We build small pick-and-place and dispensing machines. Each vertical axis needs a compact servo motor with a holding brake and an absolute encoder, so that the load stays up when power fails.

1. Volume and cost: 20,000 a year, at no more than 95 euros each.
2. Drive: 230 V three-phase servo drive, giving 1.67 A (peak of the sine) continuously and 4.9 A briefly.
3. Output: 130 W at 5000 rpm; 0.293 N m continuous at stall, 0.76 N m briefly.
4. Holding: 0.32 N m with no power. The drive stops the shaft first. Release on 24 V DC ±10%, at no more than 0.35 A. The held shaft may rock by 1.5 degrees in all.
5. Position: absolute, 17 bits a turn, over RS-485 on 5 V. Turns are counted on the drive's battery while power is off.
6. Mounting: 40 mm square face, pilot 30 h7 x 2.5, two 4.5 mm holes opposite each other on a 46 mm circle. The M4 screws go in from the motor's side. Our 30 mm bore is clear for 6 mm.
7. Shaft: 8 h6, ending 25 mm from the mounting face, keyway 3 wide, 1.8 deep and 16 long, open at the tip. The coupling covers the last 16 mm.
8. Shaft load: 76 N radial, 5 mm from the tip, with 39 N axial either way. Bearing life 20,000 hours at 5000 rpm.
9. Room: 125 mm behind the mounting face and 22.5 mm from the axis on every side. On one side the cable outlets may reach 35 mm.
10. Mass: 0.8 kg without cables.
11. Surroundings: 0 to 40 °C, IP65 for the body, class F winding. The motor sits on an aluminium plate.
12. Leads: two, ending in circular plastic connectors, size 13 with 9 positions and size 17 with 28. Phases are on pins 1, 2 and 3, earth on 5, brake on 7 and 9. Fitters lift the motor by its leads.

The designer's answer:

**What the numbers ask for**

130 W at 5000 rpm is 130 / 524 = 0.25 N m, so the 0.293 N m at stall sizes the winding. The brake must hold 0.32 N m with worn-in friction and weak springs, and release with a hot coil on 21.6 V. The M4 screws need a lane along two corners of the body, which leaves little wall beside a round core.

**Where the brake goes**

The order from the front is bearing, magnets, brake, rear bearing, encoder. The brake could sit behind the rear bearing, but it is 33.7 mm long, and the code disc would then ride on that much overhung shaft with a gap of only 0.4 mm. Between the bearings it costs only span. The lengths are flange 7, stator frame 37.5, brake housing 45 and encoder cover 21: 110.5 mm in all.

**A body with screw lanes and thin walls**

One casting round stator and brake would save a joint. But 0.6° of draft takes 0.36 mm off each side by the rear end of the core, 34 mm back. Beside a screw lane the wall over the 37 mm core bore is only 0.9 mm, so about 0.5 mm would be left, too thin to cast. The stator frame is therefore an aluminium extrusion, which needs no draft, sawn and bored. Flange, housing and cover are die-cast A380, machined at seats, joints and holes.

The lanes have a 3.6 mm radius about the screw axis and pass a 7 mm M4 head with 0.1 mm each side. A washer does not fit. Two M3 x 50 screws in the other corners pull housing, frame and flange together.

Zinc would cast well, but the housing's side walls, about 19 cm³, would weigh 125 g in place of 50 g. That uses most of the mass margin.

**Copper in a 37 mm bore**

Coils on single teeth have shorter end turns than a distributed winding. I take twelve teeth and eight poles. In a closed ring a winding needle needs a free lane in each slot. A 1.5 mm lane would cost about 2.4 of the 8.4 mm² in each coil side. Instead the laminations have 0.4 mm hinges at the rim. The core opens out, each tooth is wound in layers, and neighbouring coils end up 0.52 mm apart.

Each coil has 78 turns of 0.28 mm wire, which fills 78 x 0.0616 / 8.4 = 57% of its side. I estimate 27 V peak between lines per 1000 rpm, still to be tested. That gives 1.5 x 27 / (√3 x 104.7) = 0.22 N m per ampere, or 0.37 N m at 1.67 A cold. Hot magnets lose about a tenth, which leaves 0.33. At 5000 rpm the motor generates 135 V against a 325 V link. Cold copper loss is 1.5 x 1.67² x 6.2 ohms = 26 W, which grows to 37 W at 130 °C. Filled epoxy carries that heat to core and frame.

**Magnets that run smoothly**

Sixteen neodymium arcs sit in two rows on a 15 mm steel core. The rows are offset by 7.5°, half the cogging period, so their cogging opposes. At 5000 rpm one magnet pulls outward with 0.00125 x 0.0085 x 524² = 2.9 N. That is 0.04 MPa on 73 mm² of adhesive, which holds over 1 MPa even hot. A 0.15 mm glass-fibre wrap covers them and leaves a 0.35 mm running gap.

**Holding without power**

A permanent-magnet brake releases by cancelling its own field, so it needs a steady current. Between 26.4 V at 0 °C and 21.6 V at 120 °C this coil's current runs from 0.31 to 0.17 A. A spring-applied brake only needs enough pull, so I use that.

Three springs of 21 N press a lining disc between armature and fixed plate. One friction face at 10.1 mm mean radius and a coefficient of 0.3 would hold 63 x 0.0101 x 0.3 = 0.19 N m, which is too little. Two hold 0.38, or 0.36 with springs 6% weak. At 0.4 they hold 0.51.

The disc slides on a square hub, keyed and bonded to the shaft. Play of 0.04 mm on the hub and 0.08 mm on the armature's spacers lets the shaft rock by 0.8°, or about 1.1° with the flats of hub and disc at their limits. At the general ±0.1 mm, the armature's notches and the spacers would add 0.2 / 14.8 rad = 0.8° and miss the 1.5°. Both are held to ±0.03 mm across, which adds only 0.2° but needs a closer punch.

The yoke is pressed from soft-magnetic iron powder. Turned from bar, a third of its cylinder would become chips, and the cost aim counts against that. Armature and plate are stamped, then ground, because the armature's thickness and the flatness of both set the 0.12 mm gap.

**Bearings, and which one takes thrust**

The bearing centres are 84.6 mm apart. The 76 N load gives 76 x 110.3 / 84.6 = 99 N at the front and 23 N at the rear. The shaft steps from 8 to 9 mm, so the keyed end passes the seal lip untouched, and the front bearing is a 609. It floats against a wave washer of 18 to 29 N.

The rear 626 fixes the shaft. The brake yoke clamps its outer ring and the encoder hub its inner ring, so thrust moves the code disc only by the bearing's play. Its worst thrust is 39 + 29 = 68 N, an equivalent load of 0.56 x 23 + 1.6 x 68 = 122 N. With a 2.34 kN rating the life is (2340 / 122)³ million turns, about 23,500 hours. The C45 shaft sees 76 x 25.7 / 71.6 = 27 MPa in bending at the front bearing. At the keyway's end, a round bar of the 6.2 mm left would see 76 x 11 / 23.4 = 36 MPa. Tripled for the notch, that is 108 MPa, against a fatigue strength of about 250 MPa.

**Seventeen bits beside a hot motor**

A magnetic angle chip costs less, but it would sit 16 mm behind the brake magnet. I use a glass code disc, LED, grating and photodiode array. One step at the 8.8 mm track radius is 0.42 µm. Centring within 3 µm still leaves an error near 0.02°, so resolution is finer than accuracy. A ring magnet in the hub serves the battery-fed turn counter. I estimate the case at 95 °C, so the chips must be 125 °C grades. The board's socket is rated for only 105 °C, so its temperature under full load is still to be measured. If it runs hotter, a 125 °C socket must replace it. Bare metal as hot as this case burns at a touch, so the machine needs a vented guard outside the motor's room, which has only 2.4 mm to spare at the sides.

**Leads that can carry the motor**

Each lead enters a moulded PBT cap. A crimped ring on the jacket lies in a well filled with epoxy, which seals and anchors jacket and cores. A rubber gasket, squeezed from 1.3 to 1 mm, seals the cap to one milled face. The three spigot joints have 0.8 mm O-rings in a 0.6 mm space. Inside, keyed plugs take the phases and the brake pair. Earth has its own M2.5 screw under the power cap.

**Order of assembly and service**

1. The core is wound open, closed, bonded into the frame and cast in epoxy.
2. The brake is screwed together on a square mandrel that centres the disc, slid onto its hub, and followed by the rear bearing.
3. Rotor and brake go into the housing, and three M2 screws from behind pull the yoke onto the bearing.
4. The power cap goes on. The stator is lowered over the magnets with the shaft between centres, and the phase plug is connected 20 mm before it seats.
5. The front bearing and flange follow, then the tie screws.
6. The encoder is shimmed, centred and set, and the cover closes it.

The encoder can be reached by removing the cover. The brake needs the motor taken apart.

**Check against the brief**

- Cost: not costed, so the 95 euros are not shown. Parts, tools and assembly at 20,000 a year must be added up before release. Castings, extrusion, stampings, the sintered yoke and stock bearings serve it.
- Drive and output: 0.33 N m continuous is estimated; 0.76 N m peak and 130 W are to be tested.
- Holding: 0.36 N m by calculation with weak springs, if friction stays at 0.3 or more; to be tested.
- Release: current met, 0.31 A at worst against 0.35 A. Estimated pull is 86 N against 67 N from springs 6% strong, hot on 21.6 V, to be tested.
- Rocking: 0.8° at nominal sizes, about 1.1 + 0.2 = 1.3° with flats, notches and spacers at their limits; to be tested.
- Position: 17-bit disc and turn-count magnet provided. The board's RS-485 and turn-counter chips are not drawn and must still be chosen and placed; signals to be tested.
- Mounting and shaft: met, with pilot 30 h7 x 2.5, two 4.5 mm holes on 46 mm, shaft 8 h6 x 25 and keyway 3 x 1.8 x 16. The seal boss stands 4.5 mm out, within the 6 mm, and 19.4 mm of the shaft is 8 mm, where the coupling needs 16.
- Bearing life: 23,500 hours by rating against 20,000, but not yet shown for the grease. A grease for this heat must be named and its life worked out, then tested.
- Room: met, 110.5 mm long (limit 125), 20.1 mm from the axis over the labels (22.5), 30.4 mm over the outlets (35).
- Mass: met, 0.68 kg by calculation against 0.8 kg.
- IP65: to be tested. The shaft seal's lip temperature has to be worked out first; above 100 °C its NBR must become FKM.
- Class F: wire, film and resin chosen for it. Winding temperature is estimated at 120 to 135 °C, to be tested.
- Connectors: shells and pins met. A sound earth from pin 5 to the case: missed, with the M2.5 screw. Lifting by a lead: to be tested.

Four weak spots remain. The magnet only matches the springs at a 0.2 mm gap, which leaves 0.045 to 0.115 mm for wear, less with strong springs, so this brake must not stop a moving load routinely. It has no hand release. To free a hand caught under the axis, the machine needs a hold-down button that feeds the brake 24 V from a battery, used only with the load propped. The winding has no temperature sensor, so the drive must guard against overload. The M2.5 earth screw is small, because the cap has no room for a larger one. If it fails, a winding fault can make the case live, so a sound earth is still missed. Cap, gasket and seat must grow longer for a bigger screw, its size to be proved by an earth-bond test. How lead slot, cap screws and cable well make room for it has still to be worked out. The model that follows keeps the M2.5 screw, which holds up the motor's release. Guard and button hold up that of the machine, and the motor's mounting instructions, still to be written, must demand both, along with the drive's overload limit.

design.py (build123d, millimetres) builds the pieces and their assembly, and ends with product, the parts list, where each made piece names the folder of its shop programs. Its other words: bodies: what moves as one, the first standing still; joins: how the copies of a body hold; joints: a tree, each at 0 in the pose drawn; after: joints that move first; stops: copies that meet at the end of a range; springs: their two ends; cables: drawn only; order: each copy with the way it comes from, and how far; show: about six seconds of the product at work; stands: false if it is held, hung or bolted down; mounted: what a wall, door or bench holds; carries: the load of its use; yearly: how many are made in a year; spec: the ratings, loads, sizes and flows of such a product; drives: what moves each axis; tools: tool points with their payload; tolerances: datums, sizes and fits that matter, by piece. Part 1 of 3:

FILE: design.py
"""AC servo motor, 40 mm frame, 130 W, with a spring-applied holding brake and an absolute encoder.

The shaft runs along x and the mounting face is x = 0. Round pieces are built about their own z,
which points to the shaft's tip; their x points to the cable side, and angles count from there.
"""
import math

from build123d import *


# ---- Body
SIDE = 40
CORNER_R = 2
HOLE_CIRCLE_R = 23  # mounting holes and tie screws
MOUNT_ANGLES = (45, 225)
TIE_ANGLES = (135, 315)
RELIEF_R = 3.6  # the corners are relieved round the screws
RELIEF_EDGE_R = 2
RELIEF_AT = HOLE_CIRCLE_R / math.sqrt(2) - RELIEF_R
CAST_EDGE_R = 0.5
FLANGE_T = 7
FRAME_L = 37.5
HOUSING_L = 45
COVER_L = 21
X_FRAME = -FLANGE_T
X_HOUSING = X_FRAME - FRAME_L
X_COVER = X_HOUSING - HOUSING_L
LEAD_IN = 0.3
FIT = 0.02  # play of a spigot in its bore
PRESS = 0.02  # interference of the rotor core
BOND = 0.06  # play of a bonded seat
COVER_PLAY, MOULDED_PLAY = 0.04, 0.2
M1_6, M1_6_CLEAR = 1.6, 1.8
M2, M2_CLEAR = 2, 2.2
M2_5, M2_5_CLEAR = 2.5, 2.7
M3, M3_CLEAR = 3, 3.4

# ---- O-rings on the three spigots
CORD = 0.8
GROOVE_W = 1.1
GROOVE_DEEP = 0.6
SPIGOT_L = 2.5

# ---- Front flange: the 40 mm servo flange, pilot 30 h7 x 2.5, two holes of 4.5 on a circle of 46
EAR_T = 4.2
MOUNT_HOLE, HOLE_SINK = 4.5, 0.25
PILOT_D, PILOT_H = 30, 2.5
BOSS_D, BOSS_H, BOSS_SLOPE = 19.6, 4.5, 0.3
FLANGE_DRAFT = 1.5
SEAL_D, SEAL_W, SEAL_FLOOR = 16, 3, -0.2
SEAL_LIP_D, SEAL_GRIP, SEAL_TIGHT = 14, 0.4, 0.2  # the shoulder behind the seal, and what its lip and rim are squeezed by
FRONT_BEARING = (9, 24, 7)  # 609: bore, outside, width
X_WASHER = -1
WASHER_OD, WASHER_ID, WASHER_T, WASHER_GAP = 23.6, 19.6, 0.25, 10  # three waves, open by so many degrees: 16 N/mm
WASHER_H, WASHER_FREE, WASHER_BITE = 1.2, 2.8, 0.3  # fitted and free height; it stands only this far into each neighbour
X_FRONT_BEARING = X_WASHER - WASHER_H
FRONT_SPIGOT_D = 35
RECESS_R, RECESS_W, RECESS_FLOOR, RECESS_DRAFT = 15, 2.2, -4.5, 3  # cored ring round the bearing

# ---- Stator: 12 slots; 78 turns of 0.28 wire a tooth give 27 V per 1000 rpm and 6.2 ohms a phase, which lose 26 W cold at 1.67 A
FRAME_BORE = 37
X_STACK = -13.8
LAMINATIONS, LAMINATION_T, STACK_PITCH = 76, 0.35, 0.36  # the pitch has coat and varnish; sheets are counted to the stack's height, within 0.2
STACK_L = LAMINATIONS * STACK_PITCH
X_STACK_MIDDLE, X_STACK_END = X_STACK - STACK_L / 2, X_STACK - STACK_L
STATOR_OD, STATOR_BORE = FRAME_BORE - BOND, 20
SLOTS = 12
SLOT_PITCH = 360 / SLOTS
TOOTH_W, SLOT_OPENING, SLOT_R = 2.8, 1, 0.2
SHOE, SLOT_BACK = 10.9, 15.8  # the winding room along a tooth, from the axis
HINGE_WEB, HINGE_HOLE, SLIT = 0.4, 0.65, 0.02  # the core opens out on these hinges, so that each tooth is wound free, in layers
HINGE_R = (STATOR_OD - HINGE_HOLE) / 2 - HINGE_WEB
LINER_T, LINER_PLAY, LINER_LAP = 0.1, 0.02, 1.8
INSULATOR_T, INSULATOR_H, INSULATOR_WALL, INSULATOR_DRAFT = 1, 3.7, 0.85, 0.5
INSULATOR_INNER_W, INSULATOR_OUTER_W = 4, 4.8
LINER_L = STACK_L + 2 * INSULATOR_T
WIRING_OD, WIRING_ID, WIRING_T = 32.8, 20.8, 1
WIRING_TURN = 150  # the phase socket lies far from the lead slot, so that the leads reach it before the stator is pushed home
X_WIRING = X_STACK_END - INSULATOR_H
COIL_PAD_R, COIL_PAD_SPREAD, COIL_PAD_HOLE = 15.2, 5, 0.6
PAD_PITCH = 28  # the pairs of pads close up, and leave a sector free for the socket
PHASE_SOCKET_R, PHASE_SOCKET_ANGLE = 13.2, SLOT_PITCH / 2
PHASE_PITCH, PHASE_STAGGER, PHASE_LAND = 2, 3.4, (1, 1.8)  # surface-mounted, since the end turns lie close under the board
PHASE_CONNECTOR = dict(long=6.5, wide=6.2, high=3.8, side=0.45, floor=0.7, inside=3.4, out=1.7)
RESIN_REAR_D, RESIN_FRONT_H, RESIN_SKIN = 33.8, 3.9, 0.6  # the skin lies over the wiring board

# ---- Rotor: 8 poles in two rows, set half a cogging period apart, so that their cogging cancels
POLES, MAGNET_ROWS, MAGNET_L = 8, 2, 14
ROW_SKEW = 360 / math.lcm(SLOTS, POLES) / MAGNET_ROWS
X_ROTOR, ROTOR_L = -13.5, MAGNET_ROWS * MAGNET_L
CORE_D, CORE_BORE = 15, 10
CORE_COLLAR_D, CORE_COLLAR_T = 17, 1
MAGNET_T, MAGNET_ARC = 2, 40
MAGNET_D = CORE_D + 2 * MAGNET_T
WRAP_T = 0.15

# ---- Brake housing
COLLAR_T = 6.5
HOUSING_DRAFT = 0.6
HOUSING_BORE, HOUSING_DEEP = 34.2, 43
X_WALL = X_HOUSING - HOUSING_DEEP
REAR_SPIGOT_D = FRONT_SPIGOT_D
X_PLATFORM = X_COVER - SPIGOT_L
REAR_BEARING = (6, 19, 6)  # 626
REAR_ABUTMENT_D = 8  # the flat of the shaft's shoulder stands clear of the 626's corner radius
REAR_SHOULDER_D, BEARING_PROUD = 16.5, 0.2  # the outer ring stands out of the wall, so that the brake's yoke clamps it on its shoulder
X_REAR_BEARING = X_WALL + BEARING_PROUD
X_SHOULDER = X_REAR_BEARING - REAR_BEARING[2]
REAR_BOSS_D, REAR_BOSS_H = 21.4, 4
SEAT_H, SEAT_L, SEAT_W = 0.5, 8, 20  # the milled pad that carries the power cap clear of the frame

# ---- Brake: 3 x 21 N on two bare faces at 10.1 mean radius hold 0.51 N m at the lining's friction of 0.4, and 0.38 at 0.3;
# at 120 C on 21.6 V the magnet pulls 86 N across the widest new gap, and as much as the springs at 0.2
YOKE_D, YOKE_L, YOKE_BORE, YOKE_RELIEF = 34, 25, 9.2, 0.4  # the relief clears the bearing's inner ring
POLE_D, WINDOW_D, WINDOW_DEEP = 17.2, 25.2, 21.5
BRAKE_CIRCLE_R = (YOKE_D + WINDOW_D) / 4
BRAKE_SCREW_ANGLES = (90, 210, 330)
SPRING_ANGLES = (30, 150, 270)
POCKET_D, POCKET_DEEP = 2.9, 18
YOKE_TAP_DEEP = 5
PUNCH_LAND = 0.2  # a sintered chamfer ends in a flat
LEAD_NOTCH_W, LEAD_NOTCH_R, BRAKE_TURN = 3, 13.4, 240  # where the coil's leads come up
BRAKE_GAP = 0.12
SPRING_OD, SPRING_WIRE, SPRING_COILS, SPRING_FREE = 2.75, 0.55, 26, 24.4
SPRING_L = POCKET_DEEP + BRAKE_GAP
PLATE_D, PLATE_T, PLATE_BORE, ARMATURE_BORE = 33.6, 2.5, 17, 10
DISC_D, DISC_T, DISC_CORNER_R = 25, 3.6, 0.8
SPACER_D, SPACER_BORE, SPACER_PLAY = 3.8, 2.1, 0.08
SPACER_L = BRAKE_GAP + PLATE_T + DISC_T
HUB_AF, HUB_L, HUB_BORE, HUB_CORNER_R, HUB_CLEAR = 12, 9, 8.5, 1, 0.6
HUB_PLAY = 0.04  # with the spacers' play, a braked shaft is free by 0.8 degrees
HUB_KEY_ANGLE = 45  # the keyway lies under a corner
HUB_SEAT_D = HUB_BORE - BOND / 2  # keyed and bonded: a press would split the sintered hub at its keyway
KEY_W, KEY_L, KEY_SUNK, KEY_ROOM = 2, 8, 1.2, 1  # DIN 6885 A 2 x 2 x 8
BOBBIN_WALL, BOBBIN_D, BOBBIN_L, BOBBIN_BARREL, BOBBIN_DRAFT = 0.8, 25, 21, 19.4, 0.5
BOBBIN_SLOPE = 0.1  # the cheeks thicken toward the barrel
BRAKE_COIL_D = 24.8
BRAKE_SOCKET_R, BRAKE_SOCKET_ANGLE = 13.2, 282
BRAKE_CONNECTOR = dict(long=6.5, wide=4.3, high=3.2, side=0.45, floor=0.5, inside=3, out=1.2)
X_POLE = X_REAR_BEARING + YOKE_L
X_ARMATURE = X_POLE + BRAKE_GAP
X_DISC = X_ARMATURE + PLATE_T
X_PLATE = X_DISC + DISC_T
X_HUB = X_DISC + HUB_CLEAR

# ---- Encoder
CARRIER_D, CARRIER_WALL, CARRIER_HOLE, CARRIER_DRAFT = 32, 1.2, 10.5, 0.5
CARRIER_FLOOR, CARRIER_H, CARRIER_PILOT_L = 4.2, 11.6, 3  # from the end of the housing's rear spigot
POST_D, POST_CIRCLE_R, POST_ANGLES = 4.4, 13.2, (60, 180, 300)
TRACK_R, LED_ANGLE = 8.8, 120
ENCODER_TURN = -120  # the socket lies this far from the lead slot, so that the wires have slack to draw the cover off
LED_D, LED_H, LED_SOCKET_H, LED_PITCH, LED_PAD_R = 3, 2.6, 1.5, 1.6, 13
BOARD_D, BOARD_T, BOARD_HOLE = 32, 1, 2.6  # the wide holes let the sensor be set on the tracks
X_BOARD = X_PLATFORM - CARRIER_H
SENSOR_W, SENSOR_T, GRATING_W, GRATING_T, DISC_GAP = 4, 0.9, 3.4, 0.8, 0.4
CODE_DISC_D, CODE_DISC_BORE, CODE_DISC_T, CODE_SPIGOT_D = 21, 11, 1, 10.8  # the disc has room to be centred
SHIM_D, SHIM_T = 9, 0.3  # chosen for each motor, to set the disc's gap within 0.05
X_ENCODER_HUB = X_SHOULDER - SHIM_T
ENCODER_HUB_L = X_ENCODER_HUB - X_BOARD - SENSOR_T - GRATING_T - DISC_GAP
HUB_NOSE_D, HUB_FLANGE_D, HUB_FLANGE_T = 8.4, 13.5, 1.2
HUB_NOSE_L = ENCODER_HUB_L - CODE_DISC_T - HUB_FLANGE_T
HUB_SEAT_L, HUB_WEB_T, HUB_HEAD_D = 4.1, 1.5, 4.2
COUNT_MAGNET = (9, 5, 1.2)  # outside, bore, height
SOCKET_R = 10.7
BOARD_CONNECTOR = dict(long=5.35, wide=8, high=3.2, side=0.6, floor=0.55, inside=3.8, out=0.7)  # six poles at 1 mm
PLUG_KEY_W, PLUG_KEY_H = 0.8, 0.3  # the rib that lets a plug in one way only

# ---- Shaft: 8 h6 x 25 with a keyway of 3 x 1.8 to DIN 6885
SHAFT_D, SHAFT_OUT, X_SEAL_STEP = 8, 25, 5.6
KEYWAY_W, KEYWAY_DEEP, KEYWAY_L = 3, 1.8, 16
KEYWAY_ANGLE = 26
TIP_GROOVE_D, TIP_GROOVE_W, TIP_LAND, TIP_CHAMFER = 7.3, 0.8, 1.3, 0.4
CENTRE_D, CENTRE_PILOT, CENTRE_DEEP = 2.8, 1.6, 3
SHAFT_COLLAR_D, SHAFT_WAIST_D, SHAFT_TAIL_D = 12, 9.7, 8.4
X_COLLAR = X_FRONT_BEARING - FRONT_BEARING[2]
X_CORE = X_ROTOR + CORE_COLLAR_T
X_SHAFT_END = X_ENCODER_HUB - HUB_SEAT_L + 0.4
END_TAP_DEEP = 5

# ---- Encoder cover
COVER_D, COVER_DRAFT, COVER_EDGE_R, COVER_BLEND_R = 38.4, 1, 1.2, 1.5
COVER_EAR_T, COVER_EAR_W, COVER_EAR_H = 3.2, 24.4, 39
COVER_SCREW_AT = (10.6, 17.9)
COVER_TAP_DEEP = 3.6
PAD_W, PAD_STOCK = 21.6, 0.8
PAD_ROOT, BLEND_SUNK = 12, 0.05  # where the pad's foot ends in the cup, and how far under its skin a blend runs out
COVER_ROOM_D, COVER_END_T, COVER_ROOM_DRAFT = 34.4, 1.6, 1.5

# ---- Outlet caps: built on their seat, z outward, x toward the shaft, the origin between the screws
CAP_REAR, CAP_HALF, CAP_R, CAP_DRAFT = 4.6, 9.6, 1.6, 1
CAP_LEAN = 1.6  # the sides lean in above the screw ledges
CAP_WALL = 1.1
CAP_SLOPE = (1.2, 1.6)  # the bevel of the rear edge: long, high
CAP_SCREW_Y, CAP_LEDGE, CAP_FLUTE_R = 7, 3.3, 2.6
CAP_TAP_DEEP = 3.3  # blind, since the screws lie outside the gasket
# The gasket is a short loop between the screws, wholly on one milled face and pressed all round; the cap stands on a foot at each side of it
LOOP_X, LOOP_L, LOOP_W, LOOP_CORNER_R, LAND = -0.85, 5.1, 9.2, 0.6, 1.1  # its middle, its inside, and its width
X_BULKHEAD = LOOP_X + LOOP_L / 2 + LAND  # ahead of this wall the cap is a well, filled with resin round the cable's end
CHANNEL_W, LOOP_ROOM_H = 12.8, 2.4  # between the feet, and under the ledges
GASKET_T, GASKET_GAP = 1.3, 1
GASKET_SUNK = (GASKET_T - GASKET_GAP) / 2  # its squeeze is shared between both faces
SLEEVE_T, SLEEVE_L = 0.8, 3.3  # the gasket lines the lead slot as a grommet
SPOUT_WALL, SPOUT_ROOT = 0.85, 1.25
CORE_WIRE, BRAKE_WIRE, SIGNAL_WIRE, COIL_WIRE, LED_WIRE = 1, 0.8, 0.5, 0.28, 0.4
POWER_CAP = dict(at=-47.4, seat=SIDE / 2 + SEAT_H, front=14, high=9.9, edge=1.1, cable=6.5, inner=(12.6, 0, 4.9), turn=0, spout=6.5,
                 slot=(2.6, 4), potted=7, ferrule=3.5, lay=1.25, core=CORE_WIRE)  # the lead slot's y and width; the jacket's length in the well
ENCODER_CAP = dict(at=-104.7, seat=SIDE / 2, front=11.7, high=9.3, edge=0.7, cable=6, inner=(9, -4.7, 5.05), turn=-25, spout=6,
                   slot=(0, LOOP_W), potted=4.4, ferrule=2.2, lay=0.7, core=SIGNAL_WIRE)
CORES, CORE_ROOM = 6, 0.2  # they lie on a circle of the radius "lay"
FERRULE_T, CRIMP = 0.25, 0.3  # the ring is closed so far under the jacket's diameter
EARTH_Y, TAG_ANGLE = -2.15, 120
TAG_RING, TAG_W, TAG_T, TAG_RISE, TAG_BARREL_D, TAG_BARREL_L = 4.8, 1.2, 0.4, 1, 1.6, 2  # a ring terminal with its barrel bent up
TAG_REACH = (TAG_RING + TAG_BARREL_D) / 2
LOCK_D, LOCK_T, LOCK_TEETH = 4.8, 0.45, 8  # under the tag: it bites through the oxide
EARTH_WINDOW = 5.2  # in the gasket

# ---- Labels, left blank
LABEL_L, LABEL_W, LABEL_T, LABEL_R, LABEL_OFFSET = 27.5, 20, 0.1, 0.8, 3.4

# ---- Circular plastic connectors, shells 13 and 17
POWER_PLUG = dict(nose=20.6, barrel=19, flange=27, sides=6, shell=22.6, cable=POWER_CAP["cable"], at=(64, 67), turn=40,
                  pins=((-3.8, 3.8), (0, 3.8), (3.8, 3.8), (0, 0), (-3.8, -3.8), (3.8, -3.8)))
ENCODER_PLUG = dict(nose=27, barrel=25, flange=32.5, sides=0, shell=28.6, cable=ENCODER_CAP["cable"], at=(55, 104), turn=55,
                    pins=((-3.4, 6), (3.4, 6), (-6.8, 0), (6.8, 0), (-3.4, -6), (3.4, -6)))
CLAMP_D, CLAMP_L, CLAMP_GAP, CLAMP_SCREW_Y, CLAMP_SEAT = 27, 9, 0.6, 8.5, 3.4
BUSH_T, BUSH_OUT, BUSH_GRIP = 0.8, 5, 0.15  # the sleeve that builds the jacket up to the clamp's size
NECK_D, CONE_END, SHELL_L, SHELL_WALL, RIBS = 20, 24, 36, 1.8, 8
RECEPTACLE_FROM, PLUG_FLANGE_AT, PLUG_FLANGE_T, PLUG_END, MOUTH_DEEP = 31, 45, 3, 61, 10
PIN_D, PIN_BARREL_D, PIN_OUT = 1.6, 2.6, 7

# ---- Screws: head across, head high, key
SOCKET_HEADS = {M1_6: (3, 1.6, 1.5), M2: (3.8, 2, 1.5), M3: (5.5, 3, 2.5)}
PAN_HEADS = {M2: (4, 1.6), 2.9: (5.5, 2.4)}
BUTTON_HEAD = (4.7, 1.4, 1.5)
KNURLS, KNURL_DEEP, KNURL_R = 24, 0.05, 0.8  # on the tie screws' heads
TIE_L, PLATE_SCREW_L, YOKE_SCREW_L, BOARD_SCREW_L, HUB_SCREW_L, COVER_SCREW_L, CAP_SCREW_L, EARTH_SCREW_L = 50, 12, 8, 16, 6, 6, 6, 4
CLAMP_SCREW = (2.9, 9.5)

UP = (Align.CENTER, Align.CENTER, Align.MIN)
DOWN = (Align.CENTER, Align.CENTER, Align.MAX)


def tan(degrees):
    return math.tan(math.radians(degrees))


def polar(radius, degrees):
    return radius * math.cos(math.radians(degrees)), radius * math.sin(math.radians(degrees))


def ring_of(radius, angles, z=0):
    return [(*polar(radius, a), z) for a in angles]


def turned_by(corners, degrees):
    c, s = polar(1, degrees)
    return [(x * c - y * s, x * s + y * c, *rest) for x, y, *rest in corners]


def outline(corners, plane=Plane.XY):
    """A face through corners (x, y), each rounded if it has a third number."""
    with BuildSketch(plane) as sketch:
        Polygon(*[c[:2] for c in corners], align=None)
        for x, y, radius in (c for c in corners if len(c) == 3):
            fillet(sketch.vertices().sort_by_distance((x, y, 0))[0], radius)
    return sketch.sketch


def section(corners):
    """Half a section (radius, z), to be revolved about z."""
    return outline(corners, Plane.XZ)


def body_corners(relieved):
    """The square outline of the body, with a relief in the corners at the given angles."""
    half, wall = SIDE / 2, RELIEF_AT
    relief = [(half, wall, RELIEF_EDGE_R), (wall, wall, RELIEF_R), (wall, half, RELIEF_EDGE_R)]
    return [c for a in (45, 135, 225, 315) for c in turned_by(relief if a in relieved else [(half, half, CORNER_R)], a - 45)]


def corner_ears(angles, thick, draft):
    """The ears that fill a casting's reliefs at the given angles; their rear edges are rounded."""
    with BuildPart() as ears:
        extrude(outline(body_corners(())), amount=thick, dir=(0, 0, -1), taper=draft)
        fillet(ears.edges().group_by(Axis.Z)[0], CAST_EDGE_R)
        with Locations(*[Rot(0, 0, a - 45) * Pos(RELIEF_AT - RELIEF_EDGE_R, RELIEF_AT - RELIEF_EDGE_R) for a in angles]):
            Box(SIDE, SIDE, thick, align=(Align.MIN, Align.MIN, Align.MAX), mode=Mode.INTERSECT)
    return ears.part


def spigot(bore, face, way, play=FIT):
    """Section of a spigot for a bore, from the face to its tip, with the O-ring's groove at the root."""
    r, floor, tip = (bore - play) / 2, bore / 2 - GROOVE_DEEP, face + way * SPIGOT_L
    return [(floor, face), (floor, face + way * GROOVE_W), (r, face + way * GROOVE_W), (r, tip - way * LEAD_IN), (r - LEAD_IN, tip)]


# ---------------------------------------------------------------- Castings and frame

def flange_recess(mouth):
    """Section of the ring that is cored out round the front bearing."""
    half = lambda z: RECESS_W / 2 - (z - X_FRAME + SPIGOT_L) * tan(RECESS_DRAFT)
    return section([(RECESS_R - half(mouth), mouth), (RECESS_R + half(mouth), mouth),
                    (RECESS_R + half(RECESS_FLOOR), RECESS_FLOOR, 0.8), (RECESS_R - half(RECESS_FLOOR), RECESS_FLOOR, 0.8)])


def make_front_flange():
    rear, seat = X_FRAME - SPIGOT_L, (FRONT_BEARING[1] + FIT / 2) / 2
    with BuildPart() as flange:
        extrude(outline(body_corners(MOUNT_ANGLES)), amount=FLANGE_T, dir=(0, 0, -1), taper=FLANGE_DRAFT)
        add(corner_ears(MOUNT_ANGLES, EAR_T, FLANGE_DRAFT))
        revolve(section([(0, 0), (PILOT_D / 2, 0), (PILOT_D / 2, PILOT_H - LEAD_IN), (PILOT_D / 2 - LEAD_IN, PILOT_H),
                         (BOSS_D / 2 + BOSS_SLOPE, PILOT_H), (BOSS_D / 2, BOSS_H), (0, BOSS_H)]), Axis.Z)  # pilot and seal boss
        revolve(section([(0, rear), *spigot(FRONT_SPIGOT_D, X_FRAME, -1)[::-1], (0, X_FRAME)]), Axis.Z)
        revolve(flange_recess(rear), Axis.Z, mode=Mode.SUBTRACT)
        revolve(section([(0, rear), (seat + LEAD_IN, rear), (seat, rear + LEAD_IN), (seat, X_WASHER), (SEAL_LIP_D / 2, X_WASHER),
                         (SEAL_LIP_D / 2, SEAL_FLOOR), (SEAL_D / 2, SEAL_FLOOR), (SEAL_D / 2, BOSS_H - LEAD_IN),
                         (SEAL_D / 2 + LEAD_IN, BOSS_H), (0, BOSS_H)]), Axis.Z, mode=Mode.SUBTRACT)  # bearing and seal seats
        for angles, d in ((MOUNT_ANGLES, MOUNT_HOLE), (TIE_ANGLES, M3)):
            with Locations(*ring_of(HOLE_CIRCLE_R, angles)):
                CounterSinkHole(d / 2, d / 2 + HOLE_SINK, FLANGE_T, 90)
    return flange.part


def make_stator_frame():
    front, rear, shoulder = FRONT_SPIGOT_D / 2, FRAME_BORE / 2, X_STACK - X_FRAME
    with BuildPart() as frame:
        extrude(outline(body_corners(MOUNT_ANGLES)), amount=FRAME_L, dir=(0, 0, -1))
        revolve(section([(0, -FRAME_L), (rear + LEAD_IN, -FRAME_L), (rear, LEAD_IN - FRAME_L), (rear, shoulder), (front, shoulder),
                         (front, -LEAD_IN), (front + LEAD_IN, 0), (0, 0)]), Axis.Z, mode=Mode.SUBTRACT)
        with Locations(*ring_of(HOLE_CIRCLE_R, TIE_ANGLES)):
            Cylinder(M3_CLEAR / 2, FRAME_L, align=DOWN, mode=Mode.SUBTRACT)
    return frame.part


def cap_seat(cap, face):
    """The seat of an outlet cap on a casting whose own origin lies at x = face."""
    return Plane((cap["seat"], 0, cap["at"] - face), x_dir=(0, 0, 1), z_dir=(1, 0, 0))


def lead_slot(cap, inset=0):
    y, wide = cap["slot"]
    with BuildSketch() as slot:
        with Locations((LOOP_X, y)):
            SlotOverall(max(LOOP_L, wide) - 2 * inset, min(LOOP_L, wide) - 2 * inset, rotation=90 * (wide > LOOP_L))
    return slot.sketch


def cap_holes(cap):
    """The lead slot and two screw holes under a cap."""
    with BuildPart() as holes:
        extrude(lead_slot(cap), amount=-SIDE / 8)
        with Locations((0, CAP_SCREW_Y), (0, -CAP_SCREW_Y)):
            Cylinder(M2 / 2, CAP_TAP_DEEP, align=DOWN)
    return holes.part


def housing_pad(top):
    """The pad under the power cap, as it is cast."""
    with BuildPart() as pad:
        with BuildSketch():
            with Locations((top - SEAT_L / 4, 0)):
                Rectangle(SEAT_L / 2, SEAT_W)
        extrude(amount=-SEAT_L, taper=CAP_DRAFT)
    return pad.part


COVER_SCREWS = [(u * COVER_SCREW_AT[0], v * COVER_SCREW_AT[1]) for u, v in ((1, 1), (-1, 1), (-1, -1), (1, -1))]


def make_brake_housing():
    platform, bore, seat = X_PLATFORM - X_HOUSING, HOUSING_BORE / 2, (REAR_BEARING[1] + FIT / 2) / 2
    end, shoulder, lip = platform - REAR_BOSS_H, X_SHOULDER - X_HOUSING, REAR_SHOULDER_D / 2
    with BuildPart() as housing:
        add(housing_pad(POWER_CAP["seat"] + PAD_STOCK))
        split(bisect_by=cap_seat(POWER_CAP, X_HOUSING), keep=Keep.BOTTOM)  # the pad is milled flat
        extrude(outline(body_corners(MOUNT_ANGLES + TIE_ANGLES)), amount=HOUSING_L, dir=(0, 0, -1), taper=HOUSING_DRAFT)
        add(corner_ears(TIE_ANGLES, COLLAR_T, HOUSING_DRAFT))
        revolve(section([(0, 0), *spigot(FRAME_BORE, 0, 1), (0, SPIGOT_L)]), Axis.Z)
        revolve(section([(0, end), (REAR_BOSS_D / 2 - LEAD_IN, end), (REAR_BOSS_D / 2, end + LEAD_IN), (REAR_BOSS_D / 2, platform),
                         *spigot(REAR_SPIGOT_D, -HOUSING_L, -1, COVER_PLAY)[::-1], (0, -HOUSING_L)]), Axis.Z)  # seats of cover and carrier
        revolve(section([(0, end), (lip + LEAD_IN, end), (lip, end + LEAD_IN), (lip, shoulder), (seat, shoulder), (seat, -HOUSING_DEEP - LEAD_IN),
                         (seat + LEAD_IN, -HOUSING_DEEP), (bore, -HOUSING_DEEP), (bore, SPIGOT_L - LEAD_IN), (bore + LEAD_IN, SPIGOT_L),
                         (0, SPIGOT_L)]), Axis.Z, mode=Mode.SUBTRACT)
        with Locations(*ring_of(HOLE_CIRCLE_R, TIE_ANGLES)):
            Cylinder(M3_CLEAR / 2, COLLAR_T, align=DOWN, mode=Mode.SUBTRACT)
        with Locations(*ring_of(BRAKE_CIRCLE_R, BRAKE_SCREW_ANGLES, -HOUSING_DEEP)):
            Cylinder(M2_CLEAR / 2, X_WALL - X_PLATFORM, align=DOWN, mode=Mode.SUBTRACT)
        with Locations(*ring_of(POST_CIRCLE_R, POST_ANGLES, -HOUSING_DEEP)):
            Cylinder(M2 / 2, X_WALL - X_PLATFORM, align=DOWN, mode=Mode.SUBTRACT)
        with Locations(*[(u, v, -HOUSING_L) for u, v in COVER_SCREWS]):
            Cylinder(M1_6 / 2, COVER_TAP_DEEP, align=UP, mode=Mode.SUBTRACT)
        add(cap_seat(POWER_CAP, X_HOUSING) * cap_holes(POWER_CAP), mode=Mode.SUBTRACT)
        with Locations(cap_seat(POWER_CAP, X_HOUSING) * Pos(LOOP_X, EARTH_Y)):
            Cylinder(M2_5 / 2, SIDE / 8, align=DOWN, mode=Mode.SUBTRACT)  # earth screw
    return housing.part


def blended(wide, high, corner_r, at=0):
    """The outline of a bar that stands out of the cover's cup, with its sides blended into it."""
    with BuildSketch() as bar:
        Circle(COVER_D / 2 - BLEND_SUNK)
        with Locations((at, 0)):
            RectangleRounded(wide, high, corner_r)
        fillet([v for v in bar.vertices() if v.Y and abs(math.hypot(v.X, v.Y) - COVER_D / 2 + BLEND_SUNK) < FIT], COVER_BLEND_R)
    return bar.sketch


def cover_outside(pad_top):
    """The cover's cup with its ears and the pad for the encoder cap."""
    with BuildPart() as body:
        extrude(blended(pad_top, PAD_W, 0.8, pad_top / 2), amount=-COVER_L, taper=COVER_DRAFT)
        split(bisect_by=Plane.YZ.offset(PAD_ROOT))
        with BuildPart():
            with BuildSketch():
                Circle(COVER_D / 2)
            cup = extrude(amount=-COVER_L, taper=COVER_DRAFT)
            fillet(cup.edges().group_by(Axis.Z)[0], COVER_EDGE_R)
        extrude(blended(COVER_EAR_W, COVER_EAR_H, 1.6), amount=-COVER_EAR_T, taper=2 * COVER_DRAFT)
    return body.part


def cover_room(mouth):
    wall = lambda z: COVER_ROOM_D / 2 + z * tan(COVER_ROOM_DRAFT)
    floor = COVER_END_T - COVER_L
    return section([(0, floor), (wall(floor), floor, 1), (wall(mouth), mouth), (0, mouth)])


def make_encoder_cover():
    seat, deep = REAR_SPIGOT_D / 2, SPIGOT_L + 0.2
    with BuildPart() as cover:
        add(cover_outside(SIDE / 2 + PAD_STOCK))
        split(bisect_by=cap_seat(ENCODER_CAP, X_COVER), keep=Keep.BOTTOM)  # the pad is milled flat
        revolve(cover_room(0), Axis.Z, mode=Mode.SUBTRACT)
        revolve(section([(0, -deep), (seat, -deep), (seat, -LEAD_IN), (seat + LEAD_IN, 0), (0, 0)]), Axis.Z, mode=Mode.SUBTRACT)
        with Locations(*COVER_SCREWS):
            Cylinder(M1_6_CLEAR / 2, COVER_EAR_T, align=DOWN, mode=Mode.SUBTRACT)
        add(cap_seat(ENCODER_CAP, X_COVER) * cap_holes(ENCODER_CAP), mode=Mode.SUBTRACT)
    return cover.part


# ---------------------------------------------------------------- Stator

def toward_slot(x, short):
    """The y beside the tooth on x that stops so far short of the slot's middle."""
    return x * tan(SLOT_PITCH / 2) - short / polar(1, SLOT_PITCH / 2)[0]


SLOT_APEX = SLOT_BACK / polar(1, SLOT_PITCH / 2)[0]


def slot_corners():
    """A slot along x between two T-shaped teeth, open to the bore."""
    side = [(STATOR_BORE / 2 - 1, -SLOT_OPENING / 2),
            *turned_by([(SHOE, toward_slot(SHOE, SLOT_OPENING / 2)), (SHOE, TOOTH_W / 2, SLOT_R), (SLOT_BACK, TOOTH_W / 2, SLOT_R)], -SLOT_PITCH / 2)]
    return [*side, (SLOT_APEX, 0), *[(x, -y, *rest) for x, y, *rest in side[::-1]]]


def make_lamination():
    """Twelve teeth on eleven hinges; the twelfth is notched away, and marks how the sheets lie."""
    with BuildPart() as lamination:
        with BuildSketch():
            Circle(STATOR_OD / 2)
            Circle(STATOR_BORE / 2, mode=Mode.SUBTRACT)
            with PolarLocations(0, SLOTS, SLOT_PITCH / 2):
                add(outline(slot_corners()), mode=Mode.SUBTRACT)
                Rectangle(HINGE_R, SLIT, align=(Align.MIN, Align.CENTER), mode=Mode.SUBTRACT)
            with PolarLocations(HINGE_R, SLOTS, SLOT_PITCH / 2):
                Circle(HINGE_HOLE / 2, mode=Mode.SUBTRACT)
            with PolarLocations(HINGE_R, 1, SLOT_PITCH / 2):
                Rectangle(STATOR_OD / 2, HINGE_HOLE, align=(Align.MIN, Align.CENTER), mode=Mode.SUBTRACT)
        extrude(amount=LAMINATION_T)
    return lamination.part


FLAP = 2 * LINER_PLAY + LINER_T  # from the slot's middle: the flap tucks in behind the lip


def liner_corners(inset=0):
    """Lip, shoe, flank, back and flap, along the film's outer face or so far inside it."""
    shoe, flank, back, bend = SHOE + inset, TOOTH_W / 2 + inset, SLOT_BACK - inset, 2 * LINER_T - inset
    lip, flap = (SHOE + along + polar(inset, SLOT_PITCH / 2)[1] for along in (LINER_LAP, 3 * LINER_T))
    return [(lip, toward_slot(lip, LINER_PLAY + inset)), (shoe, toward_slot(shoe, LINER_PLAY + inset), bend), (shoe, flank, bend), (back, flank, bend),
            (back, toward_slot(back, FLAP + inset), bend), (flap, toward_slot(flap, FLAP + inset))]


def make_slot_liner():
    """A film all round one side of the coil on x; its ends are folded over each other after winding, between the phases."""
    with BuildPart() as liner:
        extrude(outline(liner_corners() + liner_corners(LINER_T)[::-1]), amount=LINER_L / 2, both=True)
    return liner.part


def insulator_walls():
    with BuildSketch() as walls:
        for x, wide in ((SHOE - INSULATOR_WALL / 2, INSULATOR_INNER_W), (SLOT_BACK + INSULATOR_WALL / 2, INSULATOR_OUTER_W)):
            with Locations((x, 0)):
                Rectangle(INSULATOR_WALL, wide)
    return walls.sketch


def make_end_insulator():
    """Covers one end of the tooth on x; the liners' ends hold it in place, and its two walls hold the end turns."""
    with BuildPart() as insulator:
        with Locations(((SHOE + SLOT_BACK) / 2, 0)):
            Box(SLOT_BACK - SHOE + INSULATOR_WALL, TOOTH_W, INSULATOR_T, align=UP)
        extrude(insulator_walls(), amount=INSULATOR_H, taper=INSULATOR_DRAFT)
    return insulator.part


def make_stator_coil():
    """The winding of the tooth on x, about the middle of the stack: seven layers at the back, four at the shoe."""
    inside, film = TOOTH_W + 2 * LINER_T, LINER_T + LINER_PLAY
    with BuildPart() as coil:
        for x in (SHOE + film, SLOT_BACK - film):
            wide = toward_slot(x, FLAP + film) - inside / 2
            with BuildSketch(Plane.YZ.offset(x)):
                RectangleRounded(inside + 2 * wide, LINER_L + 2 * wide, wide)
        loft(ruled=True)
        Box(STATOR_OD, inside, LINER_L, mode=Mode.SUBTRACT)
    return coil.part


PAD_PAIRS = [PHASE_SOCKET_ANGLE - 180 + ((SLOTS - 1) / 2 - k) * PAD_PITCH for k in range(SLOTS)]
COIL_PAD_ANGLES = [pair + side * COIL_PAD_SPREAD for pair in PAD_PAIRS for side in (1, -1)]
PHASE_PINS = turned_by([(PHASE_SOCKET_R + k * PHASE_PITCH, (0.5 - abs(k)) * PHASE_STAGGER) for k in (1, 0, -1)], PHASE_SOCKET_ANGLE)
PHASE_SOCKET = Rot(0, 0, PHASE_SOCKET_ANGLE) * Pos(PHASE_SOCKET_R, 0, WIRING_T) * Rot(0, 0, 90)  # on the board


def wiring_ring():
    with BuildSketch() as ring:
        Circle(WIRING_OD / 2)
        Circle(WIRING_ID / 2, mode=Mode.SUBTRACT)
    return ring.sketch


def make_wiring_board():
    with BuildPart() as board:
        with BuildSketch():
            add(wiring_ring())
            with Locations(*ring_of(COIL_PAD_R, COIL_PAD_ANGLES)):
                Circle(COIL_PAD_HOLE / 2, mode=Mode.SUBTRACT)
        extrude(amount=WIRING_T)
    return board.part


def make_encapsulation():
    """Cast under vacuum in the frame, round a mandrel; z points to the rear from the middle of the stack. It shuts the slots' mouths, buries the
    end turns and the wiring board, and leads their heat to core and frame. What soaks into the slots is left out"""
    end, board, socket = STACK_L / 2, STACK_L / 2 + INSULATOR_H, PHASE_CONNECTOR
    with BuildPart() as resin:
        for d, start, stop in ((FRONT_SPIGOT_D, -end - RESIN_FRONT_H, -end), (RESIN_REAR_D, end, board + WIRING_T + RESIN_SKIN)):
            revolve(section([(STATOR_BORE / 2, start), (d / 2, start), (d / 2, stop), (STATOR_BORE / 2, stop)]), Axis.Z)
        with BuildSketch():
            with PolarLocations(SHOE, SLOTS, SLOT_PITCH / 2):
                Rectangle(SLOT_BACK - SHOE, SLOT_OPENING)
            Circle(STATOR_BORE / 2, mode=Mode.SUBTRACT)
        extrude(amount=end, both=True)
        with BuildSketch():
            RegularPolygon(SLOT_BACK, SLOTS, major_radius=False, rotation=SLOT_PITCH / 2)
            RegularPolygon(SHOE, SLOTS, major_radius=False, rotation=SLOT_PITCH / 2, mode=Mode.SUBTRACT)
        extrude(amount=LINER_L / 2, both=True, mode=Mode.SUBTRACT)  # the lined slots
        with BuildSketch():
            with PolarLocations(0, SLOTS):
                add(insulator_walls())
        extrude(amount=board, both=True, mode=Mode.SUBTRACT)
        with PolarLocations(0, SLOTS):
            add(make_stator_coil(), mode=Mode.SUBTRACT)
        extrude(Pos(0, 0, board) * wiring_ring(), amount=WIRING_T, mode=Mode.SUBTRACT)
        with Locations(Pos(0, 0, board) * PHASE_SOCKET):
            Box(socket["long"], socket["wide"], socket["high"], align=UP, mode=Mode.SUBTRACT)
    return resin.part


# ---------------------------------------------------------------- Rotor

def shaft_steps():
    """Each diameter with the x at which it ends, from the tip to the encoder."""
    return [(SHAFT_D, X_SEAL_STEP), (FRONT_BEARING[0], X_COLLAR), (SHAFT_COLLAR_D, X_CORE), (CORE_BORE + PRESS, X_ROTOR - ROTOR_L),
            (SHAFT_WAIST_D, X_HUB + HUB_L), (HUB_SEAT_D, X_HUB), (SHAFT_TAIL_D, X_REAR_BEARING), (REAR_BEARING[0], X_SHAFT_END)]


def shaft_profile(stock=lambda diameter: 0):
    """(radius, x) along the shaft, with a lead-in wherever something is pushed on."""
    radii = [(d / 2 + stock(d), x) for d, x in shaft_steps()]
    points = [(radii[0][0] - TIP_CHAMFER, SHAFT_OUT), (radii[0][0], SHAFT_OUT - TIP_CHAMFER)]
    for (r, x), (after, _) in zip(radii, radii[1:] + [(0, 0)]):
        if after > r:
            points += [(r, x), (after - LEAD_IN, x), (after, x - LEAD_IN)]
        elif r - after < LEAD_IN:
            points += [(r, x + 2 * LEAD_IN), (after, x)]
        else:
            flat = REAR_ABUTMENT_D / 2 if x == X_REAR_BEARING else r - LEAD_IN
            points += [(r, x + LEAD_IN), (flat, x), (after, x)]
    return points


def make_shaft():
    cone = (CENTRE_D - CENTRE_PILOT) / 2 / tan(30)
    with BuildPart() as shaft:
        revolve(section([(0, SHAFT_OUT - CENTRE_DEEP), (CENTRE_PILOT / 2, SHAFT_OUT - CENTRE_DEEP), (CENTRE_PILOT / 2, SHAFT_OUT - cone),
                         (CENTRE_D / 2, SHAFT_OUT), *shaft_profile()][::-1]), Axis.Z)
        with BuildSketch(Plane.XY.offset(SHAFT_OUT - TIP_LAND)):
            Circle(SHAFT_D)
            Circle(TIP_GROOVE_D / 2, mode=Mode.SUBTRACT)
        extrude(amount=-TIP_GROOVE_W, mode=Mode.SUBTRACT)
        with BuildSketch(Plane.YZ.offset(SHAFT_D / 2 - KEYWAY_DEEP)):
            with Locations((0, SHAFT_OUT)):
                SlotOverall(2 * KEYWAY_L, KEYWAY_W, rotation=90)
        extrude(amount=SHAFT_D, mode=Mode.SUBTRACT)
        with BuildSketch(Plane.YZ.offset(HUB_BORE / 2 - KEY_SUNK)):
            with Locations((0, X_HUB + HUB_L / 2)):
                SlotOverall(KEY_L, KEY_W, rotation=90)  # for the brake hub
        extrude(amount=SHAFT_D, mode=Mode.SUBTRACT)
        with Locations((0, 0, X_SHAFT_END)):
            Cylinder(M2 / 2, END_TAP_DEEP, align=UP, mode=Mode.SUBTRACT)
            Cone(CENTRE_D / 2, CENTRE_PILOT / 2, cone, align=UP, mode=Mode.SUBTRACT)
    return shaft.part


def make_rotor_core():
    bore = CORE_BORE / 2
    with BuildPart() as core:
        revolve(section([(bore + LEAD_IN, -ROTOR_L), (CORE_D / 2 - LEAD_IN, -ROTOR_L), (CORE_D / 2, LEAD_IN - ROTOR_L), (CORE_D / 2, 0),
                         (CORE_COLLAR_D / 2, 0), (CORE_COLLAR_D / 2, CORE_COLLAR_T), (bore + 2 * LEAD_IN, CORE_COLLAR_T),
                         (bore, CORE_COLLAR_T - 2 * LEAD_IN), (bore, LEAD_IN - ROTOR_L)]), Axis.Z)
    return core.part


def make_magnet():
    with BuildPart() as magnet:
        revolve(section([((CORE_D + BOND) / 2, -MAGNET_L), (MAGNET_D / 2, -MAGNET_L), (MAGNET_D / 2, 0), ((CORE_D + BOND) / 2, 0)]), Axis.Z, MAGNET_ARC)
    return magnet.part


def tube(outside, bore, length):
    with BuildPart() as part:
        with BuildSketch():
            Circle(outside / 2)
            Circle(bore / 2, mode=Mode.SUBTRACT)
        extrude(amount=length)
    return part.part


def make_magnet_wrap():
    return tube(MAGNET_D + 2 * WRAP_T, MAGNET_D + FIT, ROTOR_L)


def race_d(size):
    return round(size[0] + 0.32 * (size[1] - size[0]), 1)


def ball_track(size, play=0):
    """Section of the room that a bearing's balls sweep."""
    with BuildSketch(Plane.XZ) as track:
        with Locations(((size[0] + size[1]) / 4, size[2] / 2)):
            Circle(0.14 * (size[1] - size[0]) - play)
    return track.sketch


def make_inner_ring(size):
    with BuildPart() as ring:
        add(tube(race_d(size), size[0], size[2]))
        chamfer(ring.edges().filter_by(GeomType.CIRCLE).group_by(SortBy.RADIUS)[0], LEAD_IN / 2)
        revolve(ball_track(size), Axis.Z, mode=Mode.SUBTRACT)
    return ring.part


def make_outer_ring(size):
    with BuildPart() as ring:
        add(tube(size[1], race_d(size) + 0.5, size[2]))
        chamfer(ring.edges().filter_by(GeomType.CIRCLE).group_by(SortBy.RADIUS)[-1], LEAD_IN)
        revolve(ball_track(size, FIT), Axis.Z)  # with the balls and seals
    return ring.part


def make_wave_washer():
    wave, angles = (WASHER_H - WASHER_T) / 2 + WASHER_BITE, range(WASHER_GAP // 2, 360, WASHER_GAP)
    rims = [Edge.make_spline([(*polar(d / 2, a), wave + polar(wave, 3 * a)[0]) for a in angles]) for d in (WASHER_ID, WASHER_OD)]
    with BuildPart() as washer:
        extrude(Face.make_surface_from_curves(*rims), amount=WASHER_T, dir=(0, 0, 1))
    return washer.part


def make_shaft_seal():
    rim, lip = (SEAL_D + SEAL_TIGHT) / 2, (FRONT_BEARING[0] - SEAL_GRIP) / 2
    with BuildPart() as seal:
        revolve(section([(rim - 0.9, 0), (rim - LEAD_IN, 0), (rim, LEAD_IN), (rim, SEAL_W), (rim - 1.3, SEAL_W), (rim - 1.6, SEAL_W - 0.5),
                         (lip + 0.7, SEAL_W - 0.5), (lip, 0.9), (lip, 0.6), (lip + 0.4, 0.2), (lip + 1.3, 0.2), (lip + 1.4, SEAL_W - 1.2),
                         (rim - 0.9, SEAL_W - 1.2)]), Axis.Z)
    return seal.part


def o_ring_bore(bore):
    return round(bore - 2 * GROOVE_DEEP, 1)


def make_o_ring(bore):
    with BuildPart() as ring:
        Torus((o_ring_bore(bore) + CORD) / 2, CORD / 2)
    return ring.part


# ---------------------------------------------------------------- Brake

def yoke_blank(length=YOKE_L, window=WINDOW_DEEP, relief=YOKE_RELIEF):
    """The yoke as it is pressed: pole face on z = 0, coil window and lead slot below it."""
    rim, clamp = YOKE_D / 2, REAR_SHOULDER_D / 2
    with BuildPart() as yoke:
        revolve(section([(YOKE_BORE / 2, relief - length), (clamp - relief, relief - length), (clamp, -length), (rim - PUNCH_LAND - 2 * LEAD_IN, -length),
                         (rim - PUNCH_LAND, 2 * LEAD_IN - length), (rim, 2 * LEAD_IN - length), (rim, 0), (YOKE_BORE / 2, 0)]), Axis.Z)
        with BuildSketch():
            Circle(WINDOW_D / 2)
            Rectangle(YOKE_D, LEAD_NOTCH_W, align=(Align.MIN, Align.CENTER))
            Circle(POLE_D / 2, mode=Mode.SUBTRACT)
        extrude(amount=-window, mode=Mode.SUBTRACT)
    return yoke.part


def make_brake_yoke():
    with BuildPart() as yoke:
        add(yoke_blank())
        with Locations(*ring_of(BRAKE_CIRCLE_R, SPRING_ANGLES)):
            Cylinder(POCKET_D / 2, POCKET_DEEP, align=DOWN, mode=Mode.SUBTRACT)
        with Locations(*ring_of(BRAKE_CIRCLE_R, BRAKE_SCREW_ANGLES), *ring_of(BRAKE_CIRCLE_R, BRAKE_SCREW_ANGLES, YOKE_TAP_DEEP - YOKE_L)):
            Cylinder(M2 / 2, YOKE_TAP_DEEP, align=DOWN, mode=Mode.SUBTRACT)
    return yoke.part


def bobbin_channel(radius):
    """Section of the winding room between the bobbin's cheeks, out to a radius."""
    cheek = lambda r: BOBBIN_WALL + BOBBIN_SLOPE * (BOBBIN_D - 2 * r) / (BOBBIN_D - BOBBIN_BARREL)
    barrel = BOBBIN_BARREL / 2
    return section([(barrel, cheek(barrel), 0.3), (radius, cheek(radius)), (radius, BOBBIN_L - cheek(radius)), (barrel, BOBBIN_L - cheek(barrel), 0.3)])

def make_brake_bobbin():
    bore = (POLE_D + MOULDED_PLAY) / 2
    with BuildPart() as bobbin:
        revolve(section([(bore + BOBBIN_L * tan(BOBBIN_DRAFT), 0), (BOBBIN_D / 2, 0), (BOBBIN_D / 2, BOBBIN_L), (bore, BOBBIN_L)]), Axis.Z)
        revolve(bobbin_channel(BOBBIN_D / 2), Axis.Z, mode=Mode.SUBTRACT)
    return bobbin.part


def make_brake_coil():
    with BuildPart() as coil:
        revolve(bobbin_channel(BRAKE_COIL_D / 2), Axis.Z)
    return coil.part


def make_brake_spring():
    return tube(SPRING_OD, SPRING_OD - 2 * SPRING_WIRE, SPRING_L)


def notch(wide, floor):
    """A round-ended notch from the rim down to a radius, along x."""
    with BuildSketch() as sketch:
        with Locations((floor + PLATE_D / 4, 0)):
            SlotOverall(PLATE_D / 2, wide)
    return sketch.sketch


GUIDE_W = SPACER_D + SPACER_PLAY


def make_armature():
    with BuildPart() as armature:
        with BuildSketch():
            Circle(PLATE_D / 2)
            Circle(ARMATURE_BORE / 2, mode=Mode.SUBTRACT)
            add(notch(LEAD_NOTCH_W, LEAD_NOTCH_R), mode=Mode.SUBTRACT)
            for angle in BRAKE_SCREW_ANGLES:
                add(notch(GUIDE_W, BRAKE_CIRCLE_R - GUIDE_W / 2), rotation=angle, mode=Mode.SUBTRACT)  # slides on a spacer
        extrude(amount=PLATE_T)
    return armature.part


def make_fixed_plate():
    with BuildPart() as plate:
        with BuildSketch():
            Circle(PLATE_D / 2)
            Circle(PLATE_BORE / 2, mode=Mode.SUBTRACT)
            add(notch(LEAD_NOTCH_W, LEAD_NOTCH_R), mode=Mode.SUBTRACT)
            with Locations(*ring_of(BRAKE_CIRCLE_R, BRAKE_SCREW_ANGLES)):
                Circle(M2_CLEAR / 2, mode=Mode.SUBTRACT)
        extrude(amount=PLATE_T)
    return plate.part


def square(across_flats, corner_r):
    with BuildSketch() as sketch:
        RectangleRounded(across_flats, across_flats, corner_r)
    return sketch.sketch


def disc_blank(stock=0, undersize=0):
    """The lining with stock on both faces, and its square hole, which has a lead-in on the hub's side."""
    across, mouth = HUB_AF + HUB_PLAY, LEAD_IN + stock
    with BuildPart() as disc:
        with Locations((0, 0, -stock)):
            Cylinder(DISC_D / 2, DISC_T + 2 * stock, align=UP)
        extrude(square(across - 2 * undersize, DISC_CORNER_R - undersize), amount=2 * DISC_T, both=True, mode=Mode.SUBTRACT)
        extrude(Pos(0, 0, DISC_T + stock) * square(across + 2 * mouth, DISC_CORNER_R + mouth), amount=-mouth - undersize, taper=45, mode=Mode.SUBTRACT)
    return disc.part


def make_friction_disc():
    return disc_blank()


def make_gap_spacer():
    return tube(SPACER_D, SPACER_BORE, SPACER_L)


def hub_hole(bore):
    with BuildSketch() as hole:
        Circle(bore / 2)
        Rectangle(HUB_BORE / 2 + KEY_ROOM, KEY_W + FIT, HUB_KEY_ANGLE, align=(Align.MIN, Align.CENTER))
    return hole.sketch


def hub_blank(bore, stock=0):
    with BuildPart() as hub:
        extrude(square(HUB_AF + 2 * stock, HUB_CORNER_R + stock), amount=HUB_L)
        chamfer(hub.edges().group_by(Axis.Z)[0], LEAD_IN + stock)  # finds the disc
        extrude(hub_hole(bore), amount=HUB_L, mode=Mode.SUBTRACT)
    return hub.part


def make_brake_hub():
    return hub_blank(HUB_BORE)


def make_key():
    with BuildPart() as key:
        with BuildSketch():
            SlotOverall(KEY_L, KEY_W)
        extrude(amount=KEY_W)
    return key.part


# ---------------------------------------------------------------- Encoder: z points to the rear

def make_encoder_carrier():
    floor, top, pilot = CARRIER_FLOOR, CARRIER_FLOOR + CARRIER_WALL, (REAR_BOSS_D + MOULDED_PLAY) / 2
    lean, rim = (CARRIER_H - floor) * tan(CARRIER_DRAFT), CARRIER_D / 2
    with BuildPart() as carrier:
        revolve(section([(CARRIER_HOLE / 2, floor), (pilot, floor), (pilot, floor - CARRIER_PILOT_L + LEAD_IN), (pilot + LEAD_IN, floor - CARRIER_PILOT_L),
                         (pilot + CARRIER_WALL, floor - CARRIER_PILOT_L), (pilot + CARRIER_WALL + lean, floor), (rim, floor), (rim - lean, CARRIER_H),
                         (rim - CARRIER_WALL + lean, CARRIER_H), (rim - CARRIER_WALL, top), (CARRIER_HOLE / 2, top)]), Axis.Z)
        with BuildSketch(Plane.XY.offset(floor)) as posts:
            with Locations(*ring_of(POST_CIRCLE_R, POST_ANGLES)):
                Circle(POST_D / 2)
        extrude(amount=CARRIER_H - floor, taper=CARRIER_DRAFT)
        extrude(posts.sketch, amount=-floor, taper=CARRIER_DRAFT)
        with Locations(*ring_of(POST_CIRCLE_R, POST_ANGLES)):
            Cone(M2_CLEAR / 2 + CARRIER_H * tan(CARRIER_DRAFT), M2_CLEAR / 2, CARRIER_H, align=UP, mode=Mode.SUBTRACT)
        with BuildSketch(Plane.XY.offset(top)):
            with PolarLocations(TRACK_R, 1, LED_ANGLE):
                Circle(LED_D / 2 + 1)
                Circle((LED_D + MOULDED_PLAY) / 2, mode=Mode.SUBTRACT)
                Rectangle(LED_D, LED_PITCH + 0.8, align=(Align.MIN, Align.CENTER), mode=Mode.SUBTRACT)  # the leads leave outward
        extrude(amount=LED_SOCKET_H)
    return carrier.part


def encoder_hub_outside():
    flange, spigot_r = HUB_NOSE_L + HUB_FLANGE_T, CODE_SPIGOT_D / 2
    return [(HUB_NOSE_D / 2 - LEAD_IN, 0), (HUB_NOSE_D / 2, LEAD_IN), (HUB_NOSE_D / 2, HUB_NOSE_L), (HUB_FLANGE_D / 2, HUB_NOSE_L),
            (HUB_FLANGE_D / 2, flange), (spigot_r, flange), (spigot_r, ENCODER_HUB_L - LEAD_IN), (spigot_r - LEAD_IN, ENCODER_HUB_L)]


def make_encoder_hub():
    seat, pocket, floor = (REAR_BEARING[0] + FIT / 2) / 2, (COUNT_MAGNET[0] + BOND) / 2, ENCODER_HUB_L - COUNT_MAGNET[2]
    with BuildPart() as hub:
        revolve(section([*encoder_hub_outside(), (pocket, ENCODER_HUB_L), (pocket, floor), (HUB_HEAD_D / 2, floor),
                         (HUB_HEAD_D / 2, HUB_SEAT_L + HUB_WEB_T), (M2_CLEAR / 2, HUB_SEAT_L + HUB_WEB_T), (M2_CLEAR / 2, HUB_SEAT_L),
                         (seat, HUB_SEAT_L), (seat, LEAD_IN), (seat + LEAD_IN, 0)]), Axis.Z)
    return hub.part


def make_code_disc():
    return tube(CODE_DISC_D, CODE_DISC_BORE, CODE_DISC_T)


def make_shim():
    return tube(SHIM_D, REAR_BEARING[0] + BOND, SHIM_T)


def make_count_magnet():
    return tube(*COUNT_MAGNET)


def make_encoder_led():
    with BuildPart() as led:
        Cylinder(LED_D / 2, LED_H, align=UP)
        fillet(led.edges().group_by(Axis.Z)[-1], 1)
    return led.part


def square_chip(side, thick):
    with BuildPart() as chip:
        Box(side, side, thick, align=DOWN)
    return chip.part


def make_photo_sensor():
    return square_chip(SENSOR_W, SENSOR_T)


def make_grating():
    return square_chip(GRATING_W, GRATING_T)


LED_PADS = turned_by([(LED_PAD_R, -LED_PITCH / 2), (LED_PAD_R, LED_PITCH / 2)], LED_ANGLE)


def make_encoder_board():
    with BuildPart() as board:
        with BuildSketch():
            Circle(BOARD_D / 2)
            with Locations(*ring_of(POST_CIRCLE_R, POST_ANGLES)):
                Circle(BOARD_HOLE / 2, mode=Mode.SUBTRACT)
            with Locations(*LED_PADS):
                Circle(COIL_PAD_HOLE / 2, mode=Mode.SUBTRACT)
        extrude(amount=BOARD_T)
    return board.part


def make_plug(size):
    """In its socket's coordinates: the wires leave along x."""
    wide, high = size["wide"] - 2 * size["side"], size["high"] - 2 * size["floor"]
    with BuildPart() as plug:
        with BuildSketch(Plane.YZ.offset(size["long"] / 2 - size["inside"])):
            with Locations((0, size["high"] / 2)):
                Rectangle(wide, high)
            with Locations((wide / 4, size["high"] - size["floor"])):
                Rectangle(PLUG_KEY_W, 2 * PLUG_KEY_H)
        extrude(amount=size["inside"] + size["out"])
    return plug.part


def make_socket(size):
    with BuildPart() as socket:
        Box(size["long"], size["wide"], size["high"], align=UP)
        add(make_plug(size), mode=Mode.SUBTRACT)
    return socket.part


# ---------------------------------------------------------------- Outlets, labels and connectors

def spout_plane(cap):
    """At the inner end of a cap's spout, z along the cable."""
    return Plane(cap["inner"], x_dir=(0, 0, 1), z_dir=(*polar(1, cap["turn"]), 0))


def cap_flutes(radius, z):
    with BuildSketch(Plane.XY.offset(z)) as flutes:
        with Locations((0, CAP_SCREW_Y + 4), (0, -CAP_SCREW_Y - 4)):
            SlotCenterToCenter(8, 2 * radius, rotation=90)
    return flutes.sketch


def cap_block(cap, inset=0):
    """A cap's drafted block; with an inset, the room in it."""
    slope = Vector(-CAP_SLOPE[1], 0, CAP_SLOPE[0]).normalized()
    with BuildPart() as block:
        for z in (0, CAP_LEDGE, cap["high"] - inset):
            drawn_in = inset + z * tan(CAP_DRAFT)
            lean = CAP_LEAN * max(z - CAP_LEDGE, 0) / (cap["high"] - CAP_LEDGE)
            with BuildSketch(Plane.XY.offset(z)):
                with Locations(((cap["front"] - CAP_REAR) / 2, 0)):
                    RectangleRounded(cap["front"] + CAP_REAR - 2 * drawn_in, 2 * (CAP_HALF - drawn_in - lean), CAP_R - inset / 2)
        loft(ruled=True)
        fillet(block.edges().group_by(Axis.Z)[-1], cap["edge"] * (1 - inset / 3))
        split(bisect_by=Plane(Vector(CAP_SLOPE[0] - CAP_REAR, 0, cap["high"]) - slope * inset, z_dir=slope), keep=Keep.BOTTOM)
    return block.part


def gasket_loop(outset=0):
    with BuildSketch() as loop:
        with Locations((LOOP_X, 0)):
            RectangleRounded(LOOP_L + 2 * outset, LOOP_W + 2 * outset, LOOP_CORNER_R + outset)
    return loop.sketch


def gasket_channel():
    """Between a cap's feet, open to the rear."""
    with BuildPart() as channel:
        with Locations((X_BULKHEAD + BOND, 0)):
            Box(2 * CAP_REAR, CHANNEL_W, GASKET_GAP, align=(Align.MAX, Align.CENTER, Align.MIN))
    return channel.part


def lead_room(cap):
    """The dry room inside the gasket's loop."""
    with BuildPart() as room:
        extrude(gasket_loop(), amount=cap["high"], taper=CAP_DRAFT)
        add(cap_block(cap, CAP_WALL), mode=Mode.INTERSECT)
        extrude(cap_flutes(CAP_FLUTE_R + CAP_WALL, LOOP_ROOM_H), amount=cap["high"], taper=-CAP_DRAFT, mode=Mode.SUBTRACT)
    return room.part
